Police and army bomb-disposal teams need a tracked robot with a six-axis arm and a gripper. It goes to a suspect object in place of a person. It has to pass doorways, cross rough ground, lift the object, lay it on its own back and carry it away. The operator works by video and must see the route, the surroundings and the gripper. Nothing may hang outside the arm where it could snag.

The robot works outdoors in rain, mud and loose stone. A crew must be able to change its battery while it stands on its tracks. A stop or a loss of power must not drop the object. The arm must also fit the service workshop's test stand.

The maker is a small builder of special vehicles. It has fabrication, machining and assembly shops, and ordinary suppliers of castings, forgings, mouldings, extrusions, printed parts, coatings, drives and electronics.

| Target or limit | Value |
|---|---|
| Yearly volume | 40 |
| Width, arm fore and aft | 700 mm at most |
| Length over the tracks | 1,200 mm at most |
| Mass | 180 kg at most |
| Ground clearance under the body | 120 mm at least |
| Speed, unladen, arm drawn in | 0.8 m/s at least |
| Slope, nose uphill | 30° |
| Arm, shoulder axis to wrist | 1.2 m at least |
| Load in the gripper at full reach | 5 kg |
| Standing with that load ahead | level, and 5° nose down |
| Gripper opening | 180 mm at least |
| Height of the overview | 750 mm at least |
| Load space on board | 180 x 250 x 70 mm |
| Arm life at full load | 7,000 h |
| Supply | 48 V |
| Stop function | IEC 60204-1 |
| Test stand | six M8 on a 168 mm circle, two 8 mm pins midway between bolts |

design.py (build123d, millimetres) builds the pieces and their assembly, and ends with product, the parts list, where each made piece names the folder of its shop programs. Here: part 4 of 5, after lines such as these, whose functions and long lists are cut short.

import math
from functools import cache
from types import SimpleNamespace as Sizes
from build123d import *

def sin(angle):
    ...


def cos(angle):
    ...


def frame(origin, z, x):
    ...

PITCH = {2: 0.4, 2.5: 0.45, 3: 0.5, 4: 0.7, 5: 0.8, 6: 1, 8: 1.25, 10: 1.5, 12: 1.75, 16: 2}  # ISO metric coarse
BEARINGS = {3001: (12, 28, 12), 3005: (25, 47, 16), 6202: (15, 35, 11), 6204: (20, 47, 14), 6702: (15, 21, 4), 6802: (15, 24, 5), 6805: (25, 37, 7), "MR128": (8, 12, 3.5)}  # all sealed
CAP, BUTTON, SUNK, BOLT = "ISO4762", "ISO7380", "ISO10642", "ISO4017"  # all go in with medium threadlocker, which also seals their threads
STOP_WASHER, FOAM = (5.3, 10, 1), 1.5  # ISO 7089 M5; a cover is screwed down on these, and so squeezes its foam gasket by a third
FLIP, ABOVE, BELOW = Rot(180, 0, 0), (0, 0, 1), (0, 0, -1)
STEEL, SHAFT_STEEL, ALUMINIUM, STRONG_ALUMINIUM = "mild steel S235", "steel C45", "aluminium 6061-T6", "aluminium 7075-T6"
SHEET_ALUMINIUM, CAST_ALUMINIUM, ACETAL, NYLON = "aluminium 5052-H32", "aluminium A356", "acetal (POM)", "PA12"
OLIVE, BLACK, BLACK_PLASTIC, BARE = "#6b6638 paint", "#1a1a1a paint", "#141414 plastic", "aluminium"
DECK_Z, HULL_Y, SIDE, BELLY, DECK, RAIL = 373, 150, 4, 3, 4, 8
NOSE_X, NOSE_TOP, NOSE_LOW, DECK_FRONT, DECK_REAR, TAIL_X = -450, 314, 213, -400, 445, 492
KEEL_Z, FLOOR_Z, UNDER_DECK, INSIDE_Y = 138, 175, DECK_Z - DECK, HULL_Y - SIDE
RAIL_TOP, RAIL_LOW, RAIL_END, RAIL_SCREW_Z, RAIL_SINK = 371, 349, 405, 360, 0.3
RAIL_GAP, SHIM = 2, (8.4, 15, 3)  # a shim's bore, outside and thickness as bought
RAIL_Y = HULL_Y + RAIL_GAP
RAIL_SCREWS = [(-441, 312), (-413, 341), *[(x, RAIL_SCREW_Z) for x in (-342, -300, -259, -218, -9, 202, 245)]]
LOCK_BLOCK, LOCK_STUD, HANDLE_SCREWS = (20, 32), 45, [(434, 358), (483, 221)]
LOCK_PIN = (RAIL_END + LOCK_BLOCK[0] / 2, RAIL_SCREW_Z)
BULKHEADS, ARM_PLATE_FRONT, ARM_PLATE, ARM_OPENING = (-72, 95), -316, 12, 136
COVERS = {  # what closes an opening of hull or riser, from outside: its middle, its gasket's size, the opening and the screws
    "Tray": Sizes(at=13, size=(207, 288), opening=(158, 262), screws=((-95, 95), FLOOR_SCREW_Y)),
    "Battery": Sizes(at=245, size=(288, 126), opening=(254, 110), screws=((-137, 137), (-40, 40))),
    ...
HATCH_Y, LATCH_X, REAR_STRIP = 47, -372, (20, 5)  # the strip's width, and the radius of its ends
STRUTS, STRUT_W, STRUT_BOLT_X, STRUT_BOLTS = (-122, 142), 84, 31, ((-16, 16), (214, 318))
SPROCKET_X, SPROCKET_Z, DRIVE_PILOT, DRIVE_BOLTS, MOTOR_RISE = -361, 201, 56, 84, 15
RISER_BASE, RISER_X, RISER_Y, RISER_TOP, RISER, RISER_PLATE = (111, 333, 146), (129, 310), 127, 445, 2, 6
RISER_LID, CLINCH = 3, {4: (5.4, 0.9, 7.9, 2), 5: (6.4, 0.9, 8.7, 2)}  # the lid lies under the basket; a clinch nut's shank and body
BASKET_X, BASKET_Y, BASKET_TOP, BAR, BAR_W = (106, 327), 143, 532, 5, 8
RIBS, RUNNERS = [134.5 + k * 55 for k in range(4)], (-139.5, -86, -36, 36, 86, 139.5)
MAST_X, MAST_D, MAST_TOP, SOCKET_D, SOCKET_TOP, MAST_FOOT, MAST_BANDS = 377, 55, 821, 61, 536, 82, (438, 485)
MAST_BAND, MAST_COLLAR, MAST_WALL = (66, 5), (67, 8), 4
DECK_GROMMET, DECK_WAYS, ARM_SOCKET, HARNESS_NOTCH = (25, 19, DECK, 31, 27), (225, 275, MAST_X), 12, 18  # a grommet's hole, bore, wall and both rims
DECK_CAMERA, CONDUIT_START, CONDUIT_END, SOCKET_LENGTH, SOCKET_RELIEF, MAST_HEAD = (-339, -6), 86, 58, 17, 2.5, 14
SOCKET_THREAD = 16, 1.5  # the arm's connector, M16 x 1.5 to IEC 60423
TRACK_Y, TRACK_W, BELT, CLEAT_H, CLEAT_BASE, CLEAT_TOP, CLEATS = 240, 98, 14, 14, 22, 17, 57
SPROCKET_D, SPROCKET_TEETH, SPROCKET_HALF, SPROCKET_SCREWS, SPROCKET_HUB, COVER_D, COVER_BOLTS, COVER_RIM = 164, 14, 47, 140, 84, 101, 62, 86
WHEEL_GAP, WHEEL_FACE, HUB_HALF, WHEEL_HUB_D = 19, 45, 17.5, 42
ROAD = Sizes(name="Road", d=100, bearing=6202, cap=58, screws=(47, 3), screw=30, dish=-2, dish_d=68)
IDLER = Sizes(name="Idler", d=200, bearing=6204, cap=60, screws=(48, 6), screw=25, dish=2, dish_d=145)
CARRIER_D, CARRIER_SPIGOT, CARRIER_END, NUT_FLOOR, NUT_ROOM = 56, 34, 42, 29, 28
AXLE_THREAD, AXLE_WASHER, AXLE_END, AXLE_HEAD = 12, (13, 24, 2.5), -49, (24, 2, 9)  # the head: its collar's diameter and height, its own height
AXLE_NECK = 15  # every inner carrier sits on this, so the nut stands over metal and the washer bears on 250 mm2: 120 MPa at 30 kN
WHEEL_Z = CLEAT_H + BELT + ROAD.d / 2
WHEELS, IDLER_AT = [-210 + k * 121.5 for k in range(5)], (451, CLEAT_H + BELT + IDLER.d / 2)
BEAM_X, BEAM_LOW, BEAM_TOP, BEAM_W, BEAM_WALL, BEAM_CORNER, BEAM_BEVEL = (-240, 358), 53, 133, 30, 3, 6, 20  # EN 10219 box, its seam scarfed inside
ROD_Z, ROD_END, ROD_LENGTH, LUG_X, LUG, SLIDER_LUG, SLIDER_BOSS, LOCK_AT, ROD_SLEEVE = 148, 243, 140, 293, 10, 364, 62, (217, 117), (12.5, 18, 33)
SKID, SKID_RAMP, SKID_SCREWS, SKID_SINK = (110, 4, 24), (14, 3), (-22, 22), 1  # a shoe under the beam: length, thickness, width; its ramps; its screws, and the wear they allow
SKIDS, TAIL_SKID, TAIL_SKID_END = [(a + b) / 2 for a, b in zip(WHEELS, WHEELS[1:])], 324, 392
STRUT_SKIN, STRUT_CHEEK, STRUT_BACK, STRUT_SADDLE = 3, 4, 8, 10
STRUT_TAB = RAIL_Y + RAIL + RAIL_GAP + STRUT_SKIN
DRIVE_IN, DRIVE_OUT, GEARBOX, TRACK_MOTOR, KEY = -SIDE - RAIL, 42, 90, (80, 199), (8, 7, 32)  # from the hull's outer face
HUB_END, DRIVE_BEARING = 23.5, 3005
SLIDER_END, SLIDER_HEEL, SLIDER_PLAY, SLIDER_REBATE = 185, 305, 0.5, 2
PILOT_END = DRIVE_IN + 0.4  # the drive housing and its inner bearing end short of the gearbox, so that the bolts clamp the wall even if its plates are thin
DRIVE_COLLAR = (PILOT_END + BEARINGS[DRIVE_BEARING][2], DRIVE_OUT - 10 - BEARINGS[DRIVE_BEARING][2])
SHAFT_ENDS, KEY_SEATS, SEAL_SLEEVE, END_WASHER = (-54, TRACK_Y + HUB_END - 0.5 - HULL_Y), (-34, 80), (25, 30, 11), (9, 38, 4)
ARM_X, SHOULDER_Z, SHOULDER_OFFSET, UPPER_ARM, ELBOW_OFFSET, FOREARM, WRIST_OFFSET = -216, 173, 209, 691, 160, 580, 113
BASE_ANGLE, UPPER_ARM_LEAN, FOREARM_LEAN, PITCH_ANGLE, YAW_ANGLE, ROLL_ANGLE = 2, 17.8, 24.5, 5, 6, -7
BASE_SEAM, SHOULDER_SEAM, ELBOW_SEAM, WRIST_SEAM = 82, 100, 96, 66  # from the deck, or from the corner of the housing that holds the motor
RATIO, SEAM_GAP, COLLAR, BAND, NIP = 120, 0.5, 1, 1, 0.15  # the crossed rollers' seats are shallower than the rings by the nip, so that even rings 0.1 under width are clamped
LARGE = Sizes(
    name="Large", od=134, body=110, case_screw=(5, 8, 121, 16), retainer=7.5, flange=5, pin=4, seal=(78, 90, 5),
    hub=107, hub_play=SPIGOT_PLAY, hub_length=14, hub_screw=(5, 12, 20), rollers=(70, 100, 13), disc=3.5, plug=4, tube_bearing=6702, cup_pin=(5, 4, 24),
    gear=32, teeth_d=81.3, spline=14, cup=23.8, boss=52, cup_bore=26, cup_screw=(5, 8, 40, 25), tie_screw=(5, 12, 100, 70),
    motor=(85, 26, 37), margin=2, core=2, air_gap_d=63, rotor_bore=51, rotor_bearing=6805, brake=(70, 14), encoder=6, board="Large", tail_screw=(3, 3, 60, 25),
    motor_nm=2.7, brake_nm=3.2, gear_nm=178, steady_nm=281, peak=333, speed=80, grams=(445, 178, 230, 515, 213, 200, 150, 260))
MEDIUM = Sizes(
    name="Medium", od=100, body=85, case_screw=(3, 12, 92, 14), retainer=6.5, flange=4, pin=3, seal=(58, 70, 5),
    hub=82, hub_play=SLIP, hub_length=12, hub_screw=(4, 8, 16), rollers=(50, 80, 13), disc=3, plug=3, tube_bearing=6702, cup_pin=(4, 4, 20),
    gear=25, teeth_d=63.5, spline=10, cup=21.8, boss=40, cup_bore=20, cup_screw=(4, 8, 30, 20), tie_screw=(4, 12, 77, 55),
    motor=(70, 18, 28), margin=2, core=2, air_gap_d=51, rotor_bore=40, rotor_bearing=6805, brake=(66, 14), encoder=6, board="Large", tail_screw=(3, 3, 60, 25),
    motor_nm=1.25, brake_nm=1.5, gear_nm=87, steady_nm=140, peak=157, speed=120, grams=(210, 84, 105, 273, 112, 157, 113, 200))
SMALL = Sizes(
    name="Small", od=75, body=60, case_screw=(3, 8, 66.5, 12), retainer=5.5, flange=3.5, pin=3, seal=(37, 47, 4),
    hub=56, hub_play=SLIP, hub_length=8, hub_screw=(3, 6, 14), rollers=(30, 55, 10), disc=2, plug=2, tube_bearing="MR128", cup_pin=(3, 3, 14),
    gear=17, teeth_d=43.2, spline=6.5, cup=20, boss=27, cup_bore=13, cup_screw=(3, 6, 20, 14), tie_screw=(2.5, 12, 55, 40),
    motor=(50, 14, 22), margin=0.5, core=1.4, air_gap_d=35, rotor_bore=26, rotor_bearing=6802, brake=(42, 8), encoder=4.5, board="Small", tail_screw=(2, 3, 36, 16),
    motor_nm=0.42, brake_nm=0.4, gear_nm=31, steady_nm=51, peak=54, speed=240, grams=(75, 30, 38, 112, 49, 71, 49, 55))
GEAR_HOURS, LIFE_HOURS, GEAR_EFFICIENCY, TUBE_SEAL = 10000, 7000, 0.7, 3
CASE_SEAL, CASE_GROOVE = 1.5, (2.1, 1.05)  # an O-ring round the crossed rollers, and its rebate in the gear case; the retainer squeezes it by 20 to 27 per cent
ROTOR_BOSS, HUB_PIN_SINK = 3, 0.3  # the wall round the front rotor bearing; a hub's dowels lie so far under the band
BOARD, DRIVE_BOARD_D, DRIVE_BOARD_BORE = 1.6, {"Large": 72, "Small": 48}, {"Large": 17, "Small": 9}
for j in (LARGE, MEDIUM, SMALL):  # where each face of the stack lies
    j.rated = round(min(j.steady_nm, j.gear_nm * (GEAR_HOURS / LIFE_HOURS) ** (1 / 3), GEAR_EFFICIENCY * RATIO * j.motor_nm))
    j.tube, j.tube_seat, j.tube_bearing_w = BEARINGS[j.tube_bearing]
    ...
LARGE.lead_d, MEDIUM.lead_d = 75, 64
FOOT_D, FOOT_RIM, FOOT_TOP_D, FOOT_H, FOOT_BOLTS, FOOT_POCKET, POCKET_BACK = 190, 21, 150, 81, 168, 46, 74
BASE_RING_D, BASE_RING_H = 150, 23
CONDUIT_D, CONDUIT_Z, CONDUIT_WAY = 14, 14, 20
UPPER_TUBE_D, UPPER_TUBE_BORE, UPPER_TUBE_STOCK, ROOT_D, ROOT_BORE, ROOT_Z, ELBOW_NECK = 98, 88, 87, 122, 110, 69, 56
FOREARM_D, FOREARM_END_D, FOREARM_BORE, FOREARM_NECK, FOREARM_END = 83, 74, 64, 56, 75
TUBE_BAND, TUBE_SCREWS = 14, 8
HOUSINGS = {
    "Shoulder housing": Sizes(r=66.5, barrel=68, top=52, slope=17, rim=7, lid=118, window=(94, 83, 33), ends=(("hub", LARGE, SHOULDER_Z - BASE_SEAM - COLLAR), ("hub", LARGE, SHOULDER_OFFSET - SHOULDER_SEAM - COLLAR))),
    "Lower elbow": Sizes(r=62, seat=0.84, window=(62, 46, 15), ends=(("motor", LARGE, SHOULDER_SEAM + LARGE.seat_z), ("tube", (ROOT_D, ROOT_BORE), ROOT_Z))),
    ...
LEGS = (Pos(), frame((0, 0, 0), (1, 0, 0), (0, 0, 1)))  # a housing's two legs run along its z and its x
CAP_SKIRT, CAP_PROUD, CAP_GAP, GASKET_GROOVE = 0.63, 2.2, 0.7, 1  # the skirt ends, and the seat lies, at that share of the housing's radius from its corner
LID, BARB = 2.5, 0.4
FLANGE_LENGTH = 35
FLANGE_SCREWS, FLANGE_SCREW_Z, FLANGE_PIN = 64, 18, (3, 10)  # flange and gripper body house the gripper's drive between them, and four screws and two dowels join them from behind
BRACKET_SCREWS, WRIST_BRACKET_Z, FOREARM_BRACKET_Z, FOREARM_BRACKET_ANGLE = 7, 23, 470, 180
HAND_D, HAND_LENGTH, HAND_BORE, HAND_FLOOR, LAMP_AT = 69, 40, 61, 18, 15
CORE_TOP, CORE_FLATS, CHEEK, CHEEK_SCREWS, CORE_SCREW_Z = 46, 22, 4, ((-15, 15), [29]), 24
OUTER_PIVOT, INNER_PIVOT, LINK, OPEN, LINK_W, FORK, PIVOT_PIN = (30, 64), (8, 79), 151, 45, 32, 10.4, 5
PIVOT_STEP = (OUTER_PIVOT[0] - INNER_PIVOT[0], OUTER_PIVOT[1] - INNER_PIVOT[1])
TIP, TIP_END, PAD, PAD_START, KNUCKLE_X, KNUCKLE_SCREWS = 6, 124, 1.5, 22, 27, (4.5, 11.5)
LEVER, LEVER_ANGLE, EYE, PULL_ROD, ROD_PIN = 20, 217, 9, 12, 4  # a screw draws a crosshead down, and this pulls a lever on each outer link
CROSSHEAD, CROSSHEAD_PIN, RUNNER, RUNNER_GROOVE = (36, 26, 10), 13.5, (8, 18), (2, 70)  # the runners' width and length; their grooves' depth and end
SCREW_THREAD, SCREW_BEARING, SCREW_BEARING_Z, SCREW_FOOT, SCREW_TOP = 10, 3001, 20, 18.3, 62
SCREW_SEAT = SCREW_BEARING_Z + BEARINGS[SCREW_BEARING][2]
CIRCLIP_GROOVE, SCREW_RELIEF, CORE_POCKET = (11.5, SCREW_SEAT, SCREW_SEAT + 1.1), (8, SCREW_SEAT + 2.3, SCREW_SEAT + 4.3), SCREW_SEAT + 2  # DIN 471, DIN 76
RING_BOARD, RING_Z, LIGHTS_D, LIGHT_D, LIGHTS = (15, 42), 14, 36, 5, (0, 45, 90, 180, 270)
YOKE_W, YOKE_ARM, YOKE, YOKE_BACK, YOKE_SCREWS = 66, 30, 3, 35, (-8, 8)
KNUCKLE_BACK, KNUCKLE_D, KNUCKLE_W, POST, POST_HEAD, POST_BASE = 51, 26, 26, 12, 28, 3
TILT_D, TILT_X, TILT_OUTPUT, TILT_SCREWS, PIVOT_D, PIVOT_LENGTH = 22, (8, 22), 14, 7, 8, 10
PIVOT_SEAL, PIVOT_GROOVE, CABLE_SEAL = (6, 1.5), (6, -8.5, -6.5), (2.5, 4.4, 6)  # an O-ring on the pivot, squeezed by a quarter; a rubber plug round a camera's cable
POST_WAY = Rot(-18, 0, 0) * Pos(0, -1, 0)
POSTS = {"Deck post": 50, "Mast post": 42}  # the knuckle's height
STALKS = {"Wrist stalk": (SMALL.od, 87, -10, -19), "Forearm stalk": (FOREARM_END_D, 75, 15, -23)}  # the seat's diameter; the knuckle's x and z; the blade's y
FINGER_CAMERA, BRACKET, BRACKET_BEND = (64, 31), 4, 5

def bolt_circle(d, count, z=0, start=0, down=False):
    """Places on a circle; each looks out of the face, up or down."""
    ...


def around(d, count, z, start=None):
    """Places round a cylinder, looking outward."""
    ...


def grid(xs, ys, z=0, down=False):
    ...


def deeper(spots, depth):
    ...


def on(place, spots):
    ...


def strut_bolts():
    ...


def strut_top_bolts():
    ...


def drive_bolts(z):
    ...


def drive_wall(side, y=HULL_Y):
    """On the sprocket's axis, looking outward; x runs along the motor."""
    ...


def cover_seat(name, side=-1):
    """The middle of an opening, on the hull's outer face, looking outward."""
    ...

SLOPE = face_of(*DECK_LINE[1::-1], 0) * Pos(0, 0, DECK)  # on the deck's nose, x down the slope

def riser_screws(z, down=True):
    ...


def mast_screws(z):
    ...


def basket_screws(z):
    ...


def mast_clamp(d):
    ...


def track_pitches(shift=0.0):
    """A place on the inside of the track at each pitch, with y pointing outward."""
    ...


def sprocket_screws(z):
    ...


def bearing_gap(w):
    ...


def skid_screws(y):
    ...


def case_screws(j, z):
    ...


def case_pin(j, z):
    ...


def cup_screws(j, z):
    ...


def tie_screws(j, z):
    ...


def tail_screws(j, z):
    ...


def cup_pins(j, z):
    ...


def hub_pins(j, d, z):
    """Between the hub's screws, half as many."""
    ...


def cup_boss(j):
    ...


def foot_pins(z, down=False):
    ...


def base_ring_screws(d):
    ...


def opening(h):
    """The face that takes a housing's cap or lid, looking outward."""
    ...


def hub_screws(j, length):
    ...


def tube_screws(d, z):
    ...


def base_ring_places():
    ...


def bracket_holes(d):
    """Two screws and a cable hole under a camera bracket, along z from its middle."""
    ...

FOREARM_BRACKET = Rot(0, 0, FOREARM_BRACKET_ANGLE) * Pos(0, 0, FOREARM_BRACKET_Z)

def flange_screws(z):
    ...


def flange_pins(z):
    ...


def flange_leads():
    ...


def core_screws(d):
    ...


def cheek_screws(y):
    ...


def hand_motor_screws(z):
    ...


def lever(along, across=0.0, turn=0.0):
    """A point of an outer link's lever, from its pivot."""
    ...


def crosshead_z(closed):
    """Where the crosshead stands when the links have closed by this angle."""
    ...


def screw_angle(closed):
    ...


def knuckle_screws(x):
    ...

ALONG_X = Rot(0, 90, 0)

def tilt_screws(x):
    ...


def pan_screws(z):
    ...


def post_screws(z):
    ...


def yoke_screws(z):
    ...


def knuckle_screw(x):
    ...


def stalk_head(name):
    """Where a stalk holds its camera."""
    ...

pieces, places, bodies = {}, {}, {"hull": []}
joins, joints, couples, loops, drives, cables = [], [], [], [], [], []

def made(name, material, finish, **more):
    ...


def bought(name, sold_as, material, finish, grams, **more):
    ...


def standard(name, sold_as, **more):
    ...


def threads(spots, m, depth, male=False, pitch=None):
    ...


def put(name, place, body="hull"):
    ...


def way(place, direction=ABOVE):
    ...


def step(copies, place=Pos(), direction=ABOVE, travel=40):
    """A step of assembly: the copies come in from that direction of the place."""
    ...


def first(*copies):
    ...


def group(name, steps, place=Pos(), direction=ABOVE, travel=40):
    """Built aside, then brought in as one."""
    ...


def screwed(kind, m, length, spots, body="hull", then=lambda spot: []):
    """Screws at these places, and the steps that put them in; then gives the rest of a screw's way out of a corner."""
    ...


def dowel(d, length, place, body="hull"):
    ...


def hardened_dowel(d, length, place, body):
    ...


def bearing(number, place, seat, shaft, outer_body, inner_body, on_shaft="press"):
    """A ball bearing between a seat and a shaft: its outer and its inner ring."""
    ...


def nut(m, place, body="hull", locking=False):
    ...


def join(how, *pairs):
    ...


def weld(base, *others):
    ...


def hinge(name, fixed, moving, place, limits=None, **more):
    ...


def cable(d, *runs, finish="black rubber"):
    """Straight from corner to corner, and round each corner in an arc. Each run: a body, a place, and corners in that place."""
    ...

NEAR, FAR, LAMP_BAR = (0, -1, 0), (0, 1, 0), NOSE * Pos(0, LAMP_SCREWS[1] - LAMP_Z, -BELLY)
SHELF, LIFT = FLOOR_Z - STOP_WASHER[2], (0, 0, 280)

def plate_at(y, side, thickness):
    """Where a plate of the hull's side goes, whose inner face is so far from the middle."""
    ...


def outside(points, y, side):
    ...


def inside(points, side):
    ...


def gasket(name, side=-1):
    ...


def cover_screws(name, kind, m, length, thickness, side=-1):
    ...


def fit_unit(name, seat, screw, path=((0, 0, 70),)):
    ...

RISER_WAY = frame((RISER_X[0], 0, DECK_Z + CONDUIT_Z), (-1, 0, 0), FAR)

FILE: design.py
def fit_riser():
    floor, top, seat = Pos(0, 0, DECK_Z + RISER_PLATE), Pos(0, 0, RISER_TOP), cover_seat("Riser")
    base, hood = put(made("Riser base", STEEL, OLIVE), Pos(0, 0, DECK_Z)), put(made("Riser hood", STEEL, OLIVE), floor)
    nuts = [put(standard("Clinch nut M4", "CLINCH M4"), spot) for spot in on(seat, grid(*COVERS["Riser"].screws, -RISER, down=True))]
    ends = [put(made(name, STEEL, OLIVE), floor * frame((x, 0, 0), (1, 0, 0), FAR)) for name, x in (("Riser front", RISER_X[0]), ("Riser back", RISER_X[1] - RISER))]
    guards = [put(made("Corner guard", STEEL, BLACK), floor * Pos(RISER_X[0] - 1.5, side * (RISER_Y - 3))) for side in (-1, 1)]
    stub, inward = put(made("Conduit socket", STEEL, OLIVE), RISER_WAY), RISER_WAY * Pos(0, 0, -RISER) * FLIP
    socket = put(bought("Arm socket", "hybrid socket insert for M16 connectors: 60 V 25 A, bus and three data pairs", "polyamide and copper", BLACK_PLASTIC, 6), inward)
    lid = put(made("Riser lid", SHEET_ALUMINIUM, OLIVE), top * Pos(0, 0, -RISER_LID))
    ribs = [put(made("Basket rib", STEEL, BLACK), top * frame((x, 0, 0), (1, 0, 0), FAR)) for x in RIBS]
    runners = [put(made("Basket runner", STEEL, BLACK), top * frame((sum(BASKET_X) / 2, y, 0), NEAR, (1, 0, 0))) for y in RUNNERS]
    rim = put(made("Basket rim", STEEL, BLACK), Pos(sum(BASKET_X) / 2, 0, BASKET_TOP - 3))
    weld(hood, base, *ends)
    weld(ends[0], stub, *guards)
    weld(rim, *ribs, *runners)
    join("press", *[(copy, hood) for copy in nuts])
    join("glue", (socket, ends[0]))
    riser = [first(base), step(ends), *group("hood", [first(hood), step(nuts, direction=BELOW, travel=5)], travel=80), step([stub, *guards], RISER_WAY), step(socket, inward, travel=12)]
    basket = [first(*ribs), step(runners), step(rim), step(lid, direction=BELOW), *screwed(CAP, 3, 8, [spot * FLIP for spot in basket_screws(RISER_TOP - RISER_LID)])]
    units = [entry for name, side in (("Arm controller", 1), ("Computer", -1)) for entry in fit_unit(name, Pos(0, 0, DECK_Z), 6, ((0, 22 * side, 0), (0, 0, 80)))]
    return [*group("riser", riser, travel=60), *screwed(CAP, 5, 10, riser_screws(UNDER_DECK)), *units,
            *gasket("Riser"), *group("basket", basket), *cover_screws("Riser", SUNK, 4, 10, RISER_LID)]


def fit_conduit():
    """It belongs to the arm. Once its plug is unscrewed it slides back in its seal, and the arm lifts off with six bolts."""
    sold_as = "sealed hybrid plug M16 x 1.5 with coupling nut and gland for 14 mm tube: 60 V 25 A, bus and three data pairs"
    plug = put(bought("Conduit plug", sold_as, "polyamide", BLACK_PLASTIC, 30, threads=threads([Pos()], SOCKET_THREAD[0], 11, male=True, pitch=SOCKET_THREAD[1])), RISER_WAY * Pos(0, 0, SOCKET_LENGTH))
    pipe = put(made("Conduit", ALUMINIUM, OLIVE), RISER_WAY * Pos(0, 0, RISER_X[0] - CONDUIT_END))
    seal = put(made("Conduit seal", "rubber EPDM", "black rubber"), frame((ARM_X + CONDUIT_START, 0, DECK_Z + CONDUIT_Z), (1, 0, 0), FAR))
    join("press", (pipe, plug), (seal, pipe))  # the gland's own collet and seal grip the tube
    return [step(copy, RISER_WAY, travel=15) for copy in (plug, pipe, seal)]


def fit_mast():
    foot = Pos(MAST_X, 0, DECK_Z)
    socket, tube = put(made("Mast socket", ALUMINIUM, OLIVE), foot), put(made("Mast tube", ALUMINIUM, OLIVE), foot)
    rings = [put(made("Mast band", ALUMINIUM, BLACK), Pos(MAST_X, 0, z)) for z in MAST_BANDS] + [put(made("Mast collar", ALUMINIUM, BLACK), Pos(MAST_X, 0, SOCKET_TOP - MAST_COLLAR[1]))]
    join("glue", *[(copy, socket) for copy in (*rings, tube)])  # the tube is bedded in polyurethane sealant, so that no rain runs down it into the hull
    return [step(socket), *screwed(CAP, 5, 10, on(foot, mast_screws(-DECK))), *[step(ring, travel=110) for ring in rings], step(tube, travel=120), *screwed(BUTTON, 4, 8, on(foot, mast_clamp(SOCKET_D)))]


def fit_shims(side, rail, block):
    """On the rail's inner face toward the tub, and on its outer face toward the struts."""
    shim = bought("Shim", "self-adhesive laminated shim washer {} x {} x {}, peeled in layers of 0.05".format(*SHIM), "stainless steel 304", "stainless steel", 2)
    inner = [put(shim, spot) for spot in outside([*RAIL_SCREWS, LOCK_PIN], HULL_Y, side)]
    outer = [put(shim, spot) for spot in outside(strut_top_bolts(), RAIL_Y + RAIL, side)]
    join("glue", (inner[-1], block), *[(copy, rail) for copy in inner[:-1] + outer])
    return [{"put": inner, "path": [(0, -3 * side, 0), (0, 0, -30)]}, step(outer, direction=(0, side, 0), travel=10)]


def fit_deck(cameras):
    """The deck is welded and fitted out on the bench, then lowered onto the tub. The non-setting sealant on the tub's rim, under foot, riser, mast, posts and stalks and on the pan drives, isn't drawn"""
    deck = put(made("Deck", STEEL, OLIVE), Pos())
    rails = [put(made(name, STEEL, OLIVE), plate_at(RAIL_Y, side, RAIL)) for name, side in (("Near rail", -1), ("Far rail", 1))]
    locks = [outside([LOCK_PIN], RAIL_Y, side)[0] for side in (-1, 1)]
    blocks = [put(made("Lock block", STEEL, OLIVE), lock) for lock in locks]
    strip = put(made("Rear strip", STEEL, OLIVE), Pos(DECK_REAR - REAR_STRIP[0] / 2, 0, DECK_Z))
    hatch, plate = put(made("Nose hatch", STEEL, OLIVE), SLOPE * Pos(0, 0, STOP_WASHER[2])), put(made("Latch plate", STEEL, OLIVE), Pos(LATCH_X, 0, DECK_Z))
    latch = put(made("Hatch latch", STEEL, BLACK), Pos(LATCH_X, 0, DECK_Z + 1))
    backing = put(made("Arm plate", STEEL, OLIVE), Pos(ARM_X, 0, UNDER_DECK))
    grommet = bought("Deck grommet", "push-in grommet for a {0} mm hole, {1} mm bore, {2} mm panel".format(*DECK_GROMMET), "rubber", "black rubber", 3)
    grommets = [put(grommet, spot) for spot in grid(DECK_WAYS, [0], DECK_Z)]
    weld(deck, *rails, strip, backing)
    join("weld", *zip(blocks, rails))
    packing = [entry for side, rail, block in zip((-1, 1), rails, blocks) for entry in fit_shims(side, rail, block)]
    steps = [
        first(deck), step(backing, direction=BELOW), step(rails), step([*blocks, strip]), *gasket("Hatch"), step(hatch, SLOPE), *cover_screws("Hatch", SUNK, 4, 10, DECK),
        step(plate), step(latch), *screwed(CAP, 3, 8, grid([LATCH_X], (-15, 15), UNDER_DECK, down=True)), step(grommets, travel=10), *fit_riser(), *fit_mast(), *cameras(), *packing]
    steps = group("deck", steps, travel=90)
    lever = bought("Lock lever", f"clamping lever M8 x {LOCK_STUD}", "steel and zinc", OLIVE, 65, threads=threads([Pos(0, 0, 20 - LOCK_STUD)], 8, 20, male=True))
    for side, lock in zip((-1, 1), locks):
        steps += [*screwed(SUNK, 4, 16, outside(RAIL_SCREWS, RAIL_Y + RAIL - RAIL_SINK, side)), step(put(lever, lock * Pos(0, 0, LOCK_BLOCK[1])), lock, travel=50),
                  *screwed(BOLT, 8, 12, outside(strut_top_bolts(), STRUT_TAB, side))]
    return steps


def axle_at(x, z, side, y=TRACK_Y):
    return frame((x, side * y, z), (0, side, 0), (1, 0, 0))


def side_view(side):
    return frame((0, side * TRACK_Y, 0), NEAR, (1, 0, 0))


def fit_wheels(w, name, place, seat):
    """A pair of wheels on a live axle, in two bearings. Gives the outer wheel, the steps on the bench, and those that follow once the track is on."""
    faces = place, place * FLIP
    axle = put(made(f"{w.name} axle", SHAFT_STEEL, "zinc steel", threads=threads([Pos(0, 0, -NUT_FLOOR)], AXLE_THREAD, -AXLE_END - NUT_FLOOR, male=True)), place, name)
    kinds = "carrier", "inner carrier" if BEARINGS[w.bearing][0] > AXLE_NECK else "carrier"
    carriers = [put(made(f"{w.name} {kind}", ALUMINIUM, "anodised aluminium"), face, name) for kind, face in zip(kinds, faces)]
    wheels = [put(made(f"{w.name} wheel", ACETAL, BLACK_PLASTIC), face, name) for face in faces]
    spacer = put(made(f"{w.name} spacer", STEEL, "zinc steel"), place, name)
    rings = [bearing(w.bearing, face * Pos(0, 0, bearing_gap(w)), seat, axle, "hull", name) for face in faces]
    washer = put(standard(f"Washer M{AXLE_THREAD}", f"ISO7089 M{AXLE_THREAD}"), faces[1] * Pos(0, 0, NUT_FLOOR), name)
    lock = nut(AXLE_THREAD, faces[1] * Pos(0, 0, NUT_FLOOR + AXLE_WASHER[2]), name, locking=True)
    join("press", (carriers[0], axle))
    hinge(name, "hull", name, frame(place.position, NEAR, (1, 0, 0)))

    def mount(wheel, face):
        top = face * Pos(0, 0, WHEEL_FACE - w.dish)
        return [step(wheel, face, travel=35), step(put(made(f"{w.name} cap", ACETAL, BLACK_PLASTIC), top, name), face, travel=15), *screwed(BUTTON, 4, w.screw, on(top, bolt_circle(*w.screws, 4)), name)]

    steps = [step(rings[1], place, BELOW, 20), step(spacer, place), step(rings[0], place, travel=20), *group(name + " axle", [first(carriers[0]), step(axle, place, travel=100)], place, travel=90),
             *[step(copy, place, BELOW, 45) for copy in (carriers[1], washer, lock)], *mount(wheels[1], faces[1])]
    return wheels[0], steps, mount(wheels[0], faces[0])


def fit_track_frame(hand, side):
    """The beam with its struts is one weldment. Gives each wheel's joint and copy, the steps, and those that add the outer wheels."""
    view, out = side_view(side), (0, side, 0)
    beam = put(made("Track beam", STEEL, OLIVE), view)
    hubs = [put(made("Wheel hub", STEEL, OLIVE), axle_at(x, WHEEL_Z, side)) for x in WHEELS]
    lug = put(made("Tension lug", STEEL, OLIVE), frame((LUG_X, side * TRACK_Y, BEAM_TOP), (1, 0, 0), FAR))
    lock = axle_at(*LOCK_AT, side, TRACK_Y + BEAM_W / 2)
    boss = put(standard("Weld nut M8", "ISO4032 M8", finish=OLIVE), lock)
    weld(beam, *hubs, lug, boss)
    steps = [first(beam), step(hubs, direction=out, travel=45), step(lug), step(boss, direction=out)]
    for x in STRUTS:
        at = Pos(x, 0, 0) * Rot(0, 0, 90 - 90 * side)
        skin, back = put(made("Strut skin", STEEL, OLIVE), at), put(made("Strut back", STEEL, OLIVE), at * frame((0, HULL_Y + STRUT_BACK, 0), NEAR, (1, 0, 0)))
        cheeks = [put(made("Strut cheek", STEEL, OLIVE), at * frame((dx, 0, 0), (1, 0, 0), FAR)) for dx in (-STRUT_W / 2, STRUT_W / 2 - STRUT_CHEEK)]
        saddle = put(made("Strut saddle", STEEL, OLIVE), at * Pos(0, TRACK_Y, BEAM_TOP))
        weld(saddle, beam, skin)
        for cheek in cheeks:
            weld(cheek, skin, back, saddle)
        steps += [step(saddle), *group(f"{hand} strut at {x}", [first(back), step(cheeks, direction=out), step(skin, direction=out)])]
    for name, x in [*[("Skid shoe", x) for x in SKIDS], ("Tail skid shoe", TAIL_SKID)]:
        seat = view * Pos(x, BEAM_LOW)
        steps += [step(put(made(name, ACETAL, BLACK_PLASTIC), seat), direction=BELOW, travel=15), *screwed(SUNK, 4, 6, on(seat, skid_screws(SKID_SINK - SKID[1])))]
    plug, slider = put(made("Beam plug", NYLON, BLACK), view), put(made("Idler slider", ALUMINIUM, BLACK), view)
    join("glue", (plug, beam))
    along = frame((0, side * TRACK_Y, ROD_Z), (1, 0, 0), FAR)
    rod = put(standard("Tension rod", f"ROD M12x{ROD_LENGTH}"), along * Pos(0, 0, ROD_END) * FLIP)
    collar = along * Pos(0, 0, SLIDER_LUG - ROD_SLEEVE[2])  # the first nut jams the rod in the slider, through this sleeve
    stack = [put(made("Rod sleeve", STEEL, "blackened steel"), collar), nut(12, collar * FLIP), nut(12, along * Pos(0, 0, LUG_X + LUG))]
    steps += [step(plug, direction=(-1, 0, 0)), *group(hand + " slider", [first(slider), step(rod, along, BELOW, 20), *[step(copy, along, BELOW, 125) for copy in stack]], along, travel=180),
              step(nut(12, along * Pos(0, 0, LUG_X) * FLIP), along, BELOW, 55), *screwed(CAP, 8, 12, [lock * Pos(0, 0, 12 - BEAM_WALL - SLIDER_PLAY)])]
    wheels, later = [], []
    for w, name, at, seat in [*[(ROAD, f"{hand} wheel {k}", (x, WHEEL_Z), hub) for k, (x, hub) in enumerate(zip(WHEELS, hubs), 1)], (IDLER, f"{hand} idler", IDLER_AT, slider)]:
        copy, inner, outer = fit_wheels(w, name, axle_at(*at, side), seat)
        wheels.append([name, copy])
        steps += inner
        later += outer
    return wheels, [*group(hand + " track frame", steps, direction=out, travel=60), *screwed(CAP, 8, 12, inside(strut_bolts(), side), then=lambda spot: [LIFT])], later

def fit_track_drive(hand, side, wheels):
    """The track slides on from the side, with the idler drawn in, before the sprocket's ring and the outer wheels shut its lugs in."""
    name, wall = hand + " track", drive_wall(side)
    lug = side_view(side) * track_pitches()[0]  # a gap of the sprocket faces this lug
    hub = frame((SPROCKET_X, side * TRACK_Y, SPROCKET_Z), (0, side, 0), way(lug, FAR))
    turning, unit = hub * Pos(0, 0, HULL_Y - TRACK_Y), "right-angle brushless gear motor 48 V 650 W, 30 to 1, hollow output, with brake and encoder"
    motor = put(bought("Track motor", unit, "aluminium case", "dark grey paint", 6200, threads=threads(drive_bolts(DRIVE_IN), 8, 16)), wall)
    output = put(bought("Track motor output", unit, "steel", "bright steel", 500), turning, name)
    housing, shaft = put(made("Drive housing", ALUMINIUM, BLACK), wall), put(made("Sprocket shaft", SHAFT_STEEL, "bright steel"), turning, name)
    rings = [bearing(DRIVE_BEARING, wall * Pos(0, 0, z), housing, shaft, "hull", name) for z in (PILOT_END, DRIVE_COLLAR[1])]
    keys = [put(bought("Key", "parallel key DIN6885 A 8 x 7 x 32", "steel C45", "bright steel", 13), turning * frame((8.5, 0, z), (1, 0, 0), ABOVE), name) for z in KEY_SEATS]
    seal = put(bought("Shaft seal", "shaft seal 30 x 47 x 7", "rubber NBR", "black rubber", 14), wall * Pos(0, 0, DRIVE_OUT - 7))
    sleeve = put(made("Seal sleeve", "stainless steel 304", "stainless steel"), turning * Pos(0, 0, DRIVE_OUT - 10), name)
    sprocket, ring = put(made("Sprocket", ALUMINIUM, BLACK), hub, name), put(made("Sprocket ring", ACETAL, BLACK_PLASTIC), hub, name)
    washer, cover = put(made("End washer", STEEL, "zinc steel"), hub * Pos(0, 0, HUB_END), name), put(made("Hub cover", ALUMINIUM, BLACK), hub * Pos(0, 0, SPROCKET_HALF - 10), name)
    track = put(bought("Track", f"endless corded rubber track {TRACK_W} wide, {CLEATS} pitches, with drive lugs", "rubber NR", "black rubber", 5900), side_view(side))
    join("press", (seal, housing), *[(key, shaft) for key in keys])
    join("glue", (sleeve, shaft))  # so that no water creeps under the seal's track
    hinge(name, "hull", name, frame(hub.position, NEAR, (1, 0, 0)))
    drives.append({"joint": name, "by": [motor, output], "rated": 58, "peak": 150, "speed": 600, "brake": True})
    couples.extend({"follows": joint, "drive": name, "between": [copy, sprocket], "belt": track} for joint, copy in wheels)
    unit_steps = [first(shaft), step(rings[0], wall, BELOW, 62), step(rings[1], wall, travel=115), step(housing, wall, travel=150), step(sleeve, wall, travel=100), step(seal, wall, travel=100), step(keys, turning, (1, 0, 0), 10)]
    return [
        {"put": [motor, output], "path": [(0, -45 * side, 0), LIFT]}, *group(name + " bearing unit", unit_steps, wall, travel=60), *screwed(CAP, 8, 35, on(wall, drive_bolts(12))),
        step(sprocket, hub, travel=90), step(washer, hub, travel=20), *screwed(CAP, 8, 20, [hub * Pos(0, 0, HUB_END + END_WASHER[2])], name),
        step(track, hub, travel=110), step(ring, hub), *screwed(BUTTON, 4, 40, on(hub, sprocket_screws(SPROCKET_HALF)), name),
        step(cover, hub, travel=15), *screwed(BOLT, 8, 20, on(hub, bolt_circle(COVER_BOLTS, 4, SPROCKET_HALF - 4, 45)), name)]


def fit_running_gear():
    steps = []
    for hand, side in (("left", -1), ("right", 1)):
        wheels, frame_steps, outer_wheels = fit_track_frame(hand, side)
        steps += frame_steps + fit_track_drive(hand, side, wheels) + outer_wheels
    return steps


FOOT = Pos(ARM_X, 0, DECK_Z)
TURRET = FOOT * Rot(0, 0, BASE_ANGLE)
UPPER = TURRET * Pos(0, SHOULDER_OFFSET, SHOULDER_Z) * Rot(0, -UPPER_ARM_LEAN, 0)
FORE = UPPER * Pos(0, -ELBOW_OFFSET, UPPER_ARM) * Rot(0, UPPER_ARM_LEAN + FOREARM_LEAN + 180, 0)
WRIST_1 = FORE * Pos(0, WRIST_OFFSET, FOREARM) * Rot(0, PITCH_ANGLE + 90, 0)
WRIST_2 = WRIST_1 * Pos(0, 0, WRIST_OFFSET) * Rot(0, 0, YAW_ANGLE) * Rot(0, -90, 0)
FLANGE = WRIST_2 * Pos(0, 0, WRIST_SEAM) * Rot(0, 0, ROLL_ANGLE)
HOUSED = {  # each housing's place and body
    "Shoulder housing": (TURRET * frame((0, 0, SHOULDER_Z), BELOW, (0, 1, 0)), "turret"),
    "Lower elbow": (UPPER * frame((0, 0, 0), (0, -1, 0), ABOVE), "upper arm"),
    "Upper elbow": (UPPER * frame((0, 0, UPPER_ARM), (0, -1, 0), BELOW), "upper arm"),
    "Forearm elbow": (FORE * frame((0, 0, 0), (0, 1, 0), ABOVE), "forearm"),
    "Forearm end": (FORE * frame((0, 0, FOREARM), (0, 1, 0), BELOW), "forearm"),
    "Wrist elbow": (WRIST_1 * frame((0, 0, 0), ABOVE, (0, -1, 0)), "wrist 1"),
    "Wrist housing": (WRIST_2 * frame((0, 0, 0), ABOVE, (-1, 0, 0)), "wrist 2"),
}


seams = {}


def cartridge(name, j, at, out, housing, fixed, moving, olive=False):
    """One joint's drive: at is its place on the motor's side, out on the output's. Gives the steps that build it and screw it into its housing."""
    size, rotor, steel = j.name, name + " rotor", "bright steel"
    rollers, gear = "crossed roller bearing {} x {} x {}, split outer ring".format(*j.rollers), f"strain wave reducer, hollow high-torque cup set {j.gear}, {RATIO} to 1, {j.steady_nm} N m continuous, {GEAR_HOURS} h at {j.gear_nm} N m"
    motor, brake = f"frameless torque motor {j.motor[0]} x {j.motor[1]}, 48 V, {j.motor_nm} N m, wound for {j.speed * RATIO // 6} rpm", f"spring-applied ring brake {j.brake_nm} N m, 24 V, {j.brake[0]} x {j.brake[1]}"
    encoder = f"two-track absolute magnetic encoder {j.brake[0]}, 3.3 V"
    shown = [made(f"{size} {part}", ALUMINIUM, BLACK) for part in ("bearing retainer", "gear case")]
    retainer, case = [put(piece, at, fixed) for piece in shown]
    hub = put(made(f"{size} output hub", ALUMINIUM, "anodised aluminium"), out, moving)
    seal = put(bought(f"{size} lip seal", "slim shaft seal {} x {} x {}".format(*j.seal), "rubber NBR", "black rubber", j.gear // 2), at * Pos(0, 0, -SEAM_GAP - j.seal[2]), fixed)
    outer = put(bought(f"{size} outer roller ring", rollers, "bearing steel", steel, j.grams[5]), at, fixed)
    inner = put(bought(f"{size} inner roller ring", rollers, "bearing steel", steel, j.grams[6]), out, moving)
    tube = put(made(f"{size} cable tube", "stainless steel 304", "stainless steel"), out, moving)
    disc = put(made(f"{size} clamp disc", SHAFT_STEEL, "nickel"), out, moving)
    cup = put(bought(f"{size} flexspline", gear, "alloy steel", steel, j.grams[1]), out, moving)
    ring = put(bought(f"{size} rigid ring", gear, "ductile iron", "grey steel", j.grams[0]), at, fixed)
    wave = put(bought(f"{size} wave generator", gear, "bearing steel", steel, j.grams[2]), at, rotor)
    carrier, plate = [put(made(f"{size} {part}", ALUMINIUM, BARE), at, fixed) for part in ("stator carrier", "rear plate")]
    stator = put(bought(f"{size} stator", motor, "laminated steel and copper", "copper", j.grams[3]), at, fixed)
    magnets = put(bought(f"{size} rotor", motor, "steel ring with magnets", "nickel", j.grams[4]), at, rotor)
    shaft = put(made(f"{size} rotor shaft", STRONG_ALUMINIUM, BARE), at, rotor)
    front = bearing(j.rotor_bearing, at * Pos(0, 0, j.rotor_z), carrier, shaft, fixed, rotor)
    rear = bearing(j.rotor_bearing, at * Pos(0, 0, j.rotor_end - j.bearing_w), plate, shaft, fixed, rotor)
    steady = bearing(j.tube_bearing, at * Pos(0, 0, j.shaft_end), shaft, tube, rotor, moving, "glue")
    inner_seal = bought(f"Tube seal {j.tube}", f"slim shaft seal {j.tube} x {j.tube_seat} x {TUBE_SEAL}", "rubber FKM", "black rubber", j.tube // 7)
    inner_seal = put(inner_seal, at * Pos(0, 0, j.spline_z - 0.3 - TUBE_SEAL), rotor)
    case_seal = put(standard(f"{size} case seal", f"ORING {j.rollers[1]}x{CASE_SEAL}"), at * Pos(0, 0, j.rollers_z - 1 - (NIP + CASE_GROOVE[1]) / 2), fixed)
    keys = [hardened_dowel(j.cup_pin[0], j.cup_pin[2], spot * FLIP, moving) for spot in on(out, cup_pins(j, j.cup_z - cup_boss(j)))]
    brake_body = put(bought(f"{size} brake body", brake, "steel and copper", "blackened steel", j.grams[7]), at, fixed)
    brake_disc = put(bought(f"{size} brake disc", brake, "steel with friction lining", "grey steel", j.grams[7] // 10), at, rotor)
    reader = put(bought(f"{size} encoder reader", encoder, "potted circuit", BLACK_PLASTIC, j.brake[0] // 3), at, fixed)
    fast = put(bought(f"{size} motor encoder ring", encoder, "magnetised steel", "grey steel", j.tube // 3), at, rotor)
    slow = put(bought(f"{size} output encoder ring", encoder, "magnetised steel", "grey steel", j.tube // 2), out, moving)
    board = put(made(f"{j.board} drive board", "FR4", "green"), at * Pos(0, 0, j.board_z) * FLIP, fixed)
    pin = dowel(j.pin, 10, at * case_pin(j, j.seat_z - 7)[0], fixed)
    join("press", (seal, retainer), (pin, housing), (inner_seal, shaft), *[(key, hub) for key in keys])
    join("glue", (tube, hub), (stator, carrier), (slow, tube), *[(copy, shaft) for copy in (magnets, wave, brake_disc, fast)])
    hinge(rotor, fixed, rotor, at)
    couples.append({"follows": rotor, "drive": name, "ratio": -RATIO, "between": [wave, cup], "unit": True})
    drives.append({"joint": name, "by": [stator, magnets], "rated": j.rated, "peak": j.peak, "speed": j.speed, "brake": True})
    wire_cartridge(j, at, fixed)
    seams[name] = at
    aft = lambda copies, travel=30: step(copies, at, BELOW, travel)
    # Each bearing is pressed into its housing on the bench, by its outer ring. Then it goes onto the shaft by its inner ring, which a sleeve reaches through the housing's bore.
    rotor_steps = [first(shaft), aft(magnets, 60), *group(name + " rear plate", [first(plate), step(rear, at, travel=15)], at, BELOW, 40), step(inner_seal, at, travel=10)]
    motor_steps = [first(carrier), aft(front), aft(stator, 40), *group(name + " rotor set", rotor_steps, at, BELOW, 70), step(wave, at, travel=25)]
    steps = [
        first(hub), *group(name + " seal ring", [first(retainer), step(seal, at, travel=10)], at, BELOW, 30), aft([outer, inner]), aft(case_seal, 15), aft(tube, 30), aft(keys, 20), aft(disc, 120), aft(cup, 120),
        *screwed(CAP, j.cup_screw[0], j.cup_screw[3], on(out, cup_screws(j, j.cup_z - cup_boss(j))), moving), aft(case, 130), aft(ring, 100),
        *group(name + " motor", motor_steps, at, BELOW, 100), *screwed(CAP, j.tie_screw[0], j.tie_screw[3], on(at, tie_screws(j, j.brake_z)), fixed),
        aft([brake_body, brake_disc]), aft(steady, 15), aft([reader, fast, slow], 15), aft(board, 10),
        *screwed(CAP, j.tail_screw[0], j.tail_screw[3], on(at, tail_screws(j, j.board_z - BOARD)), fixed)]
    m = j.case_screw[0]
    return [step(pin, at, travel=12), *group(name + " drive", steps, at, travel=round(20 - j.board_z)),
            *screwed(CAP, m, j.case_screw[3], on(at, case_screws(j, -SEAM_GAP - m - 0.3)), fixed)]


def band(name, d, width, place, body, seat, finish="black rubber"):
    copy = put(bought(name, f"flat EPDM band {round(0.96 * (d - 2 * BAND))} x {width} x {BAND}, stretched on", "rubber EPDM", finish, round(d * width / 270)), place, body)
    join("press", (copy, seat))  # it holds by its own stretch of 4 per cent, and is drawn as fitted
    return {"put": [copy], "in_place": "wound"}


def fit_arm():
    """The flange sealant under each gear case, on each hub and spigot, and on both faces of the gripper's body isn't drawn"""
    at = {name: place for name, (place, _) in HOUSED.items()}
    copy = {name: put(made(name, CAST_ALUMINIUM, OLIVE if name == "Forearm end" else BLACK), place, body) for name, (place, body) in HOUSED.items()}
    foot = put(made("Arm foot", ALUMINIUM, OLIVE), FOOT)
    flange = put(made("Tool flange", ALUMINIUM, OLIVE), FLANGE, "hand")
    upper_tube, forearm_tube = put(made("Upper tube", ALUMINIUM, OLIVE), UPPER, "upper arm"), put(made("Forearm tube", ALUMINIUM, OLIVE), FORE, "forearm")

    def seam(name, leg=0):
        """The seam at an end of a housing, with z toward the output."""
        kind, size, length = HOUSINGS[name].ends[leg]
        return at[name] * LEGS[leg] * (Pos(0, 0, length - size.seat_z) if kind == "motor" else Pos(0, 0, length + COLLAR) * FLIP)

    def on_hub(j, place, body, link, finish=None, then=lambda spot: [], banded=True):
        """The link is pinned and screwed to the hub at this seam."""
        (m, _, length), name, steps = j.hub_screw, f"{j.name} output hub", []
        hub = next(f"{name}-{k}" for k, spot in enumerate(places[name], 1) if (spot.position - place.position).length < 0.1)
        for spot in on(place, deeper(hub_pins(j, j.od - 2 * BAND, COLLAR + j.hub_length / 2), HUB_PIN_SINK)):
            pin = hardened_dowel(m, length, spot * FLIP, body)
            join("press", (pin, hub), (pin, link))
            steps.append({"put": [pin], "path": [way(spot) * (length + 2), *map(Vector, then(spot))]})
        steps += screwed(SUNK, m, length, on(place, deeper(hub_screws(j, COLLAR + j.hub_length), 0.2)), body, then)
        name = f"{'Flange' if finish else j.name} band"
        return steps + ([band(name, j.od, COLLAR + j.hub_length, place, body, link, finish or "black rubber")] if banded else [])

    def on_spigot(name, tube, band_name, finish="black rubber"):
        _, (d, _), length = HOUSINGS[name].ends[1]
        place, body = at[name] * LEGS[1] * Pos(0, 0, length), HOUSED[name][1]
        return [*screwed(SUNK, 4, 12 if d == ROOT_D else 10, on(place, deeper(tube_screws(d - 2 * BAND, TUBE_BAND / 2), 0.3)), body), band(band_name, d, TUBE_BAND, place, body, tube, finish)]

    def closed(name, cap):
        h = HOUSINGS[name]
        place = at[name] * opening(h) * Pos(0, 0, -LID * hasattr(h, "barrel"))
        lid = put(made(cap, NYLON, BLACK), place, HOUSED[name][1])
        foam = put(made(cap + " gasket", "foam", "black rubber"), place * Pos(0, 0, (GASKET_GROOVE - FOAM) / 2), HOUSED[name][1])
        join("snap", (lid, copy[name]))
        return [step(foam, place, travel=10), step(lid, place, travel=20)]

    def link(name, leg=0):
        return step(copy[name], seam(name, leg), travel=30)

    base = FOOT * Pos(0, 0, BASE_SEAM)
    upward = lambda spot: [way(spot) * 15, (0, 0, 400)] * (way(spot).Y < 0.3)
    sideways = lambda spot: [way(spot) * 12, (0, 300, 0)] * (way(spot).Z < 0)
    for name, fixed, moving, place, limits in (
            ("base", "hull", "turret", base, 360), ("shoulder", "turret", "upper arm", seam("Lower elbow"), 360),
            ("wrist pitch", "forearm", "wrist 1", seam("Forearm end"), 360), ("wrist yaw", "wrist 1", "wrist 2", seam("Wrist elbow"), 360),
            ("tool roll", "wrist 2", "hand", FLANGE, 360)):
        hinge(name, fixed, moving, place, [-limits, limits])
    bent = 180 - UPPER_ARM_LEAN - FOREARM_LEAN
    hinge("elbow", "upper arm", "forearm", seam("Upper elbow"), [-165 - bent, 165 - bent])
    joints.insert(-4, joints.pop())
    halves = [TURRET * half for half in base_ring_places()]
    pins = [dowel(8, 24, FOOT * spot) for spot in foot_pins(-DECK - ARM_PLATE)]
    join("press", *[(pin, "Arm plate-1") for pin in pins])
    join("glue", (copy["Forearm end"], forearm_tube))
    lower_elbow = [first(copy["Lower elbow"]), *cartridge("shoulder", LARGE, seam("Lower elbow"), seam("Shoulder housing", 1), copy["Lower elbow"], "upper arm", "turret")]
    couples[-1]["ratio"] = RATIO
    return [
        step(pins, travel=20), *group("foot", [first(foot), *cartridge("base", LARGE, base, seam("Shoulder housing"), foot, "hull", "turret")], travel=70),
        *screwed(CAP, 8, 25, on(FOOT, bolt_circle(FOOT_BOLTS, 6, FOOT_RIM - 10, 30))),
        link("Shoulder housing"), *on_hub(LARGE, seam("Shoulder housing"), "turret", copy["Shoulder housing"], then=upward, banded=False),
        *[step(put(made("Base ring", NYLON, BLACK), half, "turret"), half, (0, 1, 0), 80) for half in halves],
        *screwed(CAP, 3, 12, [spot for half in halves for spot in on(half, deeper(base_ring_screws(BASE_RING_D), 4))], "turret", upward),
        *group("lower elbow", lower_elbow, seam("Lower elbow"), BELOW, 30), *on_hub(LARGE, seam("Shoulder housing", 1), "turret", copy["Shoulder housing"], then=sideways),
        step(upper_tube, UPPER, travel=30), *on_spigot("Lower elbow", upper_tube, "Root band", "#6b6638 rubber"),
        step(copy["Upper elbow"], UPPER, travel=30), *on_spigot("Upper elbow", upper_tube, "Tube band"),
        *cartridge("elbow", MEDIUM, seam("Upper elbow"), seam("Forearm elbow"), copy["Upper elbow"], "upper arm", "forearm"),
        link("Forearm elbow"), *on_hub(MEDIUM, seam("Forearm elbow"), "forearm", copy["Forearm elbow"]),
        *group("forearm", [first(forearm_tube), step(copy["Forearm end"], FORE, travel=30)], FORE, travel=30), *on_spigot("Forearm elbow", forearm_tube, "Tube band"),
        *cartridge("wrist pitch", SMALL, seam("Forearm end"), seam("Wrist elbow", 1), copy["Forearm end"], "forearm", "wrist 1"),
        link("Wrist elbow", 1), *on_hub(SMALL, seam("Wrist elbow", 1), "wrist 1", copy["Wrist elbow"]),
        *cartridge("wrist yaw", SMALL, seam("Wrist elbow"), seam("Wrist housing", 1), copy["Wrist elbow"], "wrist 1", "wrist 2"),
        link("Wrist housing", 1), *on_hub(SMALL, seam("Wrist housing", 1), "wrist 2", copy["Wrist housing"]),
        *cartridge("tool roll", SMALL, seam("Wrist housing"), FLANGE, copy["Wrist housing"], "wrist 2", "hand"),
        *group("hand's case", fit_hand_case(flange), FLANGE, travel=20), *on_hub(SMALL, FLANGE, "hand", flange, "#6b6638 rubber"),
        *closed("Shoulder housing", "Shoulder lid"), *closed("Lower elbow", "Shoulder cap"), *closed("Upper elbow", "Elbow cap"), *closed("Forearm elbow", "Elbow cap"),
        *closed("Forearm end", "Wrist cap"), *closed("Wrist elbow", "Wrist cap"), *closed("Wrist housing", "Wrist lid")]


HAND = FLANGE * Pos(0, 0, FLANGE_LENGTH) * Rot(0, 0, 90)
FINGER_PLANES = {hand: HAND * Rot(0, 0, turn) * Rot(90, 0, 0) for hand, turn in (("left", 0), ("right", 180))}
FINGERS = {hand: plane * Pos(INNER_PIVOT[0] + LINK * sin(OPEN), INNER_PIVOT[1] + LINK * cos(OPEN)) for hand, plane in FINGER_PLANES.items()}
GRIP_RANGE = [-2, OPEN]


def cable_seal(place, holder, body):
    seal = put(bought("Cable seal", "single-wire seal for 2.5 mm cable in a 4 mm hole", "silicone", "black rubber", 0.1), place, body)
    join("press", (seal, holder))
    return seal


def fit_hand_case(flange):
    body, (d, length) = put(made("Gripper body", ALUMINIUM, BLACK), HAND, "hand"), FLANGE_PIN
    pins = [dowel(d, length, spot, "hand") for spot in on(FLANGE, flange_pins(FLANGE_LENGTH - length / 2))]
    seals = [step(cable_seal(spot, flange, "hand"), spot, travel=10) for spot in on(FLANGE, deeper(flange_leads(), CABLE_SEAL[2] + 0.5))]
    join("press", *[(pin, flange) for pin in pins])
    return [first(flange), step(pins, FLANGE, travel=10), *seals, step(body, FLANGE, travel=10), *screwed(CAP, 3, 25, on(FLANGE, flange_screws(FLANGE_SCREW_Z)), "hand")]


def fit_finger(hand, crosshead, cheeks):
    """Gives the steps that pin its rod to the crosshead, those that pin the finger to the rod, and the one that pins it to the cheeks."""
    plane, at = FINGER_PLANES[hand], FINGERS[hand]
    outer, inner, tip, pull = [f"{hand} {part}" for part in ("outer link", "inner link", "finger", "rod")]
    root, knee, low = plane * Pos(*OUTER_PIVOT), plane * Pos(*INNER_PIVOT), plane * Pos(CROSSHEAD_PIN, crosshead_z(0))
    along = root * Rot(0, 0, -OPEN)
    eye = along * Pos(*lever(LEVER))
    links = [put(made(name, STRONG_ALUMINIUM, BLACK), place * Rot(0, 0, -OPEN), body) for name, place, body in (("Outer link", root, outer), ("Inner link", knee, inner))]
    rod = put(made("Pull rod", "phosphor bronze", "bronze"), frame(low.position, way(plane), eye.position - low.position), pull)
    rod_pins = dowel(ROD_PIN, CROSSHEAD[1], low * Pos(0, 0, -CROSSHEAD[1] / 2), "crosshead"), dowel(ROD_PIN, LINK_W, eye * Pos(0, 0, -LINK_W / 2), outer)
    finger = put(made("Finger", STRONG_ALUMINIUM, OLIVE), at, tip)
    pad = put(made("Finger pad", "rubber NBR", "black rubber"), at * frame((PAD - INNER_PIVOT[0], (PAD_START + TIP_END) / 2, 0), (-1, 0, 0), FAR), tip)
    pins = [dowel(PIVOT_PIN, LINK_W, at * Pos(*spot, -LINK_W / 2), tip) for spot in ((0, 0), PIVOT_STEP)]
    pivots = [dowel(PIVOT_PIN, 40, place * Pos(0, 0, -20), "hand") for place in (root, knee)]
    join("press", (rod_pins[0], crosshead), (rod_pins[1], links[0]), *[(pin, finger) for pin in pins], *[(pin, cheek) for pin in pivots for cheek in cheeks])
    join("glue", (pad, finger))
    hinge(outer, "hand", outer, root)
    hinge(inner, "hand", inner, knee)
    hinge(tip, outer, tip, at * Pos(*PIVOT_STEP))
    hinge(pull, "crosshead", pull, low)
    loops.extend([{"between": [pull, outer], "at": eye.position, "axis": way(at)}, {"between": [tip, inner], "at": at.position, "axis": way(at)}])
    steps = [first(finger), step(pad, at, (-1, 0, 0), 5), step(links, along, NEAR), step(pins, at)]
    return [step(rod, plane, FAR, 20), step(rod_pins[0], plane)], [*group(tip, steps, plane, FAR, 30), step(rod_pins[1], plane)], step(pivots, plane, travel=45)


def fit_gripper():
    body, core = "Gripper body-1", put(made("Gripper core", ALUMINIUM, BLACK), HAND, "hand")
    seats = [HAND * Rot(0, 0, turn) * frame((0, -LINK_W / 2 - 0.5, 0), NEAR, (1, 0, 0)) for turn in (0, 180)]
    cheeks = [put(made("Gripper cheek", STRONG_ALUMINIUM, BLACK), seat, "hand") for seat in seats]
    unit = "pancake servo actuator 53 x 43, 48 V, 2.5 N m at 150 rpm: outrunner motor in line with a 10 to 1 planetary gear, with tang shaft, encoder, CAN driver and lamp output"
    motor = put(bought("Gripper motor", unit, "aluminium case", "anodised aluminium", 260, threads=threads(hand_motor_screws(HAND_FLOOR), 3, 5)), HAND, "hand")
    shaft = put(bought("Gripper motor shaft", unit, "steel", "bright steel", 2), HAND, "lead screw")
    male, female = threads([Pos(0, 0, SCREW_TOP)], SCREW_THREAD, SCREW_TOP - SCREW_RELIEF[2], male=True), threads([Pos(0, 0, CROSSHEAD[2] / 2)], SCREW_THREAD, CROSSHEAD[2])
    screw = put(made("Lead screw", "stainless steel 303", "stainless steel", threads=male), HAND, "lead screw")
    crosshead = put(made("Crosshead", "phosphor bronze", "bronze", threads=female), HAND * Pos(0, 0, crosshead_z(0)), "crosshead")
    rings = bearing(SCREW_BEARING, HAND * Pos(0, 0, SCREW_BEARING_Z), core, screw, "hand", "lead screw")
    clip = put(bought("Circlip", "shaft circlip DIN 471 12 x 1", "spring steel", "blackened steel", 1, flexible=True), HAND * Pos(0, 0, SCREW_SEAT), "lead screw")
    lamp_seat = HAND * around(HAND_D, 1, LAMP_AT, -90)[0]
    lamp = put(bought("Status lamp", "LED indicator 3 mm, blue, 5 V", "polycarbonate", "#27b6f0 plastic", 0.1), lamp_seat, "hand")
    join("glue", (lamp, body))
    hinge("grip", "hand", "lead screw", HAND, [screw_angle(closed) for closed in GRIP_RANGE])
    joints.append({"name": "crosshead", "type": "slide", "on": "hand", "moves": "crosshead", "at": HAND.position, "axis": way(HAND)})
    couples.append({"follows": "crosshead", "drive": "grip", "ratio": -PITCH[SCREW_THREAD] / 360, "between": [crosshead, screw]})
    # 2.2 N m draw the greased crosshead with 2.4 kN: 15 MPa in the thread, 30 in the rods' eyes, and half of what the bearing takes along its axis.
    # Through levers of 16 to 151 that presses each pad with 100 N or more, which by friction holds 5 kg three times over.
    drives.append({"joint": "grip", "by": [motor, shaft], "rated": 2.2, "peak": 3, "speed": 720, "brake": False})
    rods, fingers, pivots = zip(*[fit_finger(hand, crosshead, cheeks) for hand in FINGERS])
    drive = [first(screw), step(rings, HAND, travel=45), {"put": [clip], "in_place": "opened"}]
    works = [first(core), *group("screw", drive, HAND, BELOW, 50), step([motor, shaft], HAND, BELOW, 20), *screwed(CAP, 3, 8, on(HAND, hand_motor_screws(CORE_FLATS)), "hand"),
             *group("crosshead", [first(crosshead), *rods[0], *rods[1]], HAND, travel=15), *fingers[0], *fingers[1],
             step(cheeks, HAND, travel=70), *screwed(SUNK, 3, 8, on(HAND, cheek_screws(LINK_W / 2 + 0.5 + CHEEK)), "hand"), *pivots]
    return [step(lamp, lamp_seat, travel=10), *group("gripper", works, HAND, travel=70), *screwed(SUNK, 4, 10, on(HAND, deeper(core_screws(HAND_D), 0.3)), "hand")]


heads = {}


def inserts(m, length, spots, holder, body):
    copies = [put(standard(f"Insert M{m}x{length}", f"INSERT M{m}x{length}"), spot, body) for spot in spots]
    join("press", *[(copy, holder) for copy in copies])  # they are melted in
    return step(copies, spots[0], travel=length + 2)


def fit_head(name, place, body, limits, knuckle=None, post=None):
    """A ball in its yoke, which stands on a knuckle or on the finger's bracket."""
    ball, unit = name + " camera", "sealed tilt servo actuator 22 mm, IP67, 12 V, 0.3 N m, with encoder and one-wire serial bus"
    shell, face = [put(made(part, NYLON, OLIVE), place, ball) for part in ("Camera shell", "Camera face")]
    guide, board = put(made("Light guide", "resin", "clear"), place, ball), put(made("Ring board", "FR4", "white"), place * Pos(0, 0, RING_Z), ball)
    module = put(bought("Camera module", "HD network camera module 14 mm with lens, two-pole socket for one data pair that also feeds it with 10 to 60 V, dimmed lamp output, 12 V and one-wire serial port", "aluminium and glass", "black glass", 14), place, ball)
    case = put(bought("Tilt drive", unit, "aluminium", BLACK, 24), place, ball)
    output = put(bought("Tilt drive output", unit, "aluminium", BLACK, 3, threads=threads(tilt_screws(YOKE_W / 2 - YOKE), 2, 5)), place, body)
    pivot = place * ALONG_X * Pos(0, 0, -YOKE_W / 2) * FLIP
    yoke, bush = put(made("Camera yoke", SHEET_ALUMINIUM, BLACK), place, body), put(made("Pivot bush", "PA6", BLACK_PLASTIC), pivot, body)
    seal = put(standard("Pivot seal", "ORING {}x{}".format(*PIVOT_SEAL)), pivot * Pos(0, 0, sum(PIVOT_GROOVE[1:]) / 2), body)
    join("glue", (face, shell), (case, shell), (guide, face), (board, face), (module, face), (bush, yoke))  # the glue also seals the ball
    hinge(name + " tilt", body, ball, place * ALONG_X, limits)
    drives.append({"joint": name + " tilt", "by": [case, output], "rated": 0.3, "peak": 0.6, "speed": 120, "brake": False})
    heads[name] = place
    wire_ball(place, body, ball)
    for y in (-4, 0, 4):  # to the tilt drive: 12 V, the serial line for command and angle, and 0 V
        cable(1, (ball, place, (3, y, -8), (3, y, -16), (11, y, -16), (11, y, -math.sqrt(TILT_D ** 2 / 4 - y * y))))
    for side in (-1, 1):  # to the ring board
        cable(1, (ball, place, (2 * side, -6.7, 4), (2 * side, -12, 4), (2 * side, -12, RING_Z)))
    front = [first(face), step(guide, place, BELOW, 15), step(board, place, BELOW, 10), step(module, place, BELOW, 25)]
    inside = [first(shell), {"put": [case, output], "path": [way(place, (-17, 0, 0)), way(place, (0, 0, 30))]}, *group(ball + " face", front, place, travel=25)]
    steps = [step(yoke, place), *screwed(SUNK, 3, 10 if knuckle else 6, on(place, yoke_screws(YOKE - YOKE_BACK)), body), *group(ball, inside, place, (0, -1 if name == "forearm" else 1, 0), 50),
             *screwed(SUNK, 2, 6, on(place, tilt_screws(YOKE_W / 2)), body), *group(ball + " pivot", [first(bush), {"put": [seal], "in_place": "opened"}], pivot, travel=12)]
    if not knuckle:
        return steps
    copy = put(made(knuckle, NYLON, OLIVE if knuckle == "Wrist knuckle" else BLACK, folder="camera_knuckle"), place, body)
    return [inserts(4, 8, on(place, knuckle_screw(KNUCKLE_W / 2)), post, body), step(copy, place), inserts(3, 6, on(place, yoke_screws(-YOKE_BACK)), copy, body),
            *screwed(CAP, 4, 25, on(place, knuckle_screw(8 - KNUCKLE_W / 2)), body), *steps]

def fit_pan(name, place, limits):
    body, unit, post = name + " post", "sealed hollow pan servo actuator 40 mm, IP67, 12 V, 1.5 N m, with encoder and serial bus", name.title() + " post"
    case = put(bought("Pan drive", unit, "aluminium", BLACK, 85, threads=threads(pan_screws(-DECK), 3, 7)), place)
    output = put(bought("Pan drive output", unit, "aluminium", BLACK, 10, threads=threads(post_screws(0.5), 3, 7)), place, body)
    hinge(name + " pan", "hull", body, place, limits)
    drives.append({"joint": name + " pan", "by": [case, output], "rated": 1.5, "peak": 3, "speed": 120, "brake": False})
    head = place * frame((-KNUCKLE_BACK, (POST + KNUCKLE_W) / 2, POSTS[post] + 0.5), (-1, 0, 0), NEAR)
    copy = put(made(post, NYLON, BLACK), place * Pos(0, 0, 0.5), body)
    hole = place * Pos(0, 0, 0.5) * POST_WAY
    seal = cable_seal(hole * Pos(0, 0, 5), copy, body)
    return [step([case, output], place, BELOW, 35), *screwed(SUNK, 3, 10, on(place, pan_screws(0))), *group(body, [first(copy), step(seal, hole, BELOW, 15)]),
            *screwed(SUNK, 3, 8, on(place, post_screws(POST_BASE + 0.5)), body), *fit_head(name, head, body, [-60, 60], "Camera knuckle", copy)]


def fit_deck_cameras():
    top = Pos(MAST_X, 0, MAST_TOP)
    head = put(made("Mast head", ALUMINIUM, OLIVE), top)
    join("glue", (head, "Mast tube-1"))
    return [*group("mast head", [first(head), *fit_pan("mast", top, [-170, 170])]), *fit_pan("deck", Pos(*DECK_CAMERA, DECK_Z), [-50, 100])]  # further round, the deck camera's knuckle meets the arm's foot


STALK_SEATS = {"Wrist stalk": FLANGE * Pos(0, 0, WRIST_BRACKET_Z), "Forearm stalk": FORE * FOREARM_BRACKET}


def fit_arm_cameras():
    hole = STALK_SEATS["Forearm stalk"] * deeper(bracket_holes(FOREARM_END_D)[1], CABLE_SEAL[2] + 0.1)[0]
    steps = [step(cable_seal(hole, "Forearm tube-1", "forearm"), hole, travel=10)]
    for name, body, knuckle, limits in (("wrist", "hand", "Wrist knuckle", [-60, 60]), ("forearm", "forearm", "Camera knuckle", [0, 60])):
        stalk = name.title() + " stalk"
        seat = STALK_SEATS[stalk]
        copy = put(made(stalk, NYLON, BLACK), seat, body)
        steps += [step(copy, seat, (1, 0, 0)), *screwed(BUTTON, 4, 10, on(seat, bracket_holes(STALKS[stalk][0] + 10)[0]), body),
                  *fit_head(name, seat * stalk_head(stalk), body, limits, knuckle, copy)]
    at, body = FINGERS["left"], "left finger"
    return [*steps, step(put(made("Finger bracket", STEEL, BLACK), at, body), at, (1, 0, 0)), *screwed(SUNK, 3, 8, on(at, knuckle_screws(KNUCKLE_X + BRACKET)), body),
            *fit_head("finger", at * frame((*FINGER_CAMERA, 0), FAR, (-1, 0, 0)), body, [-60, 60])]
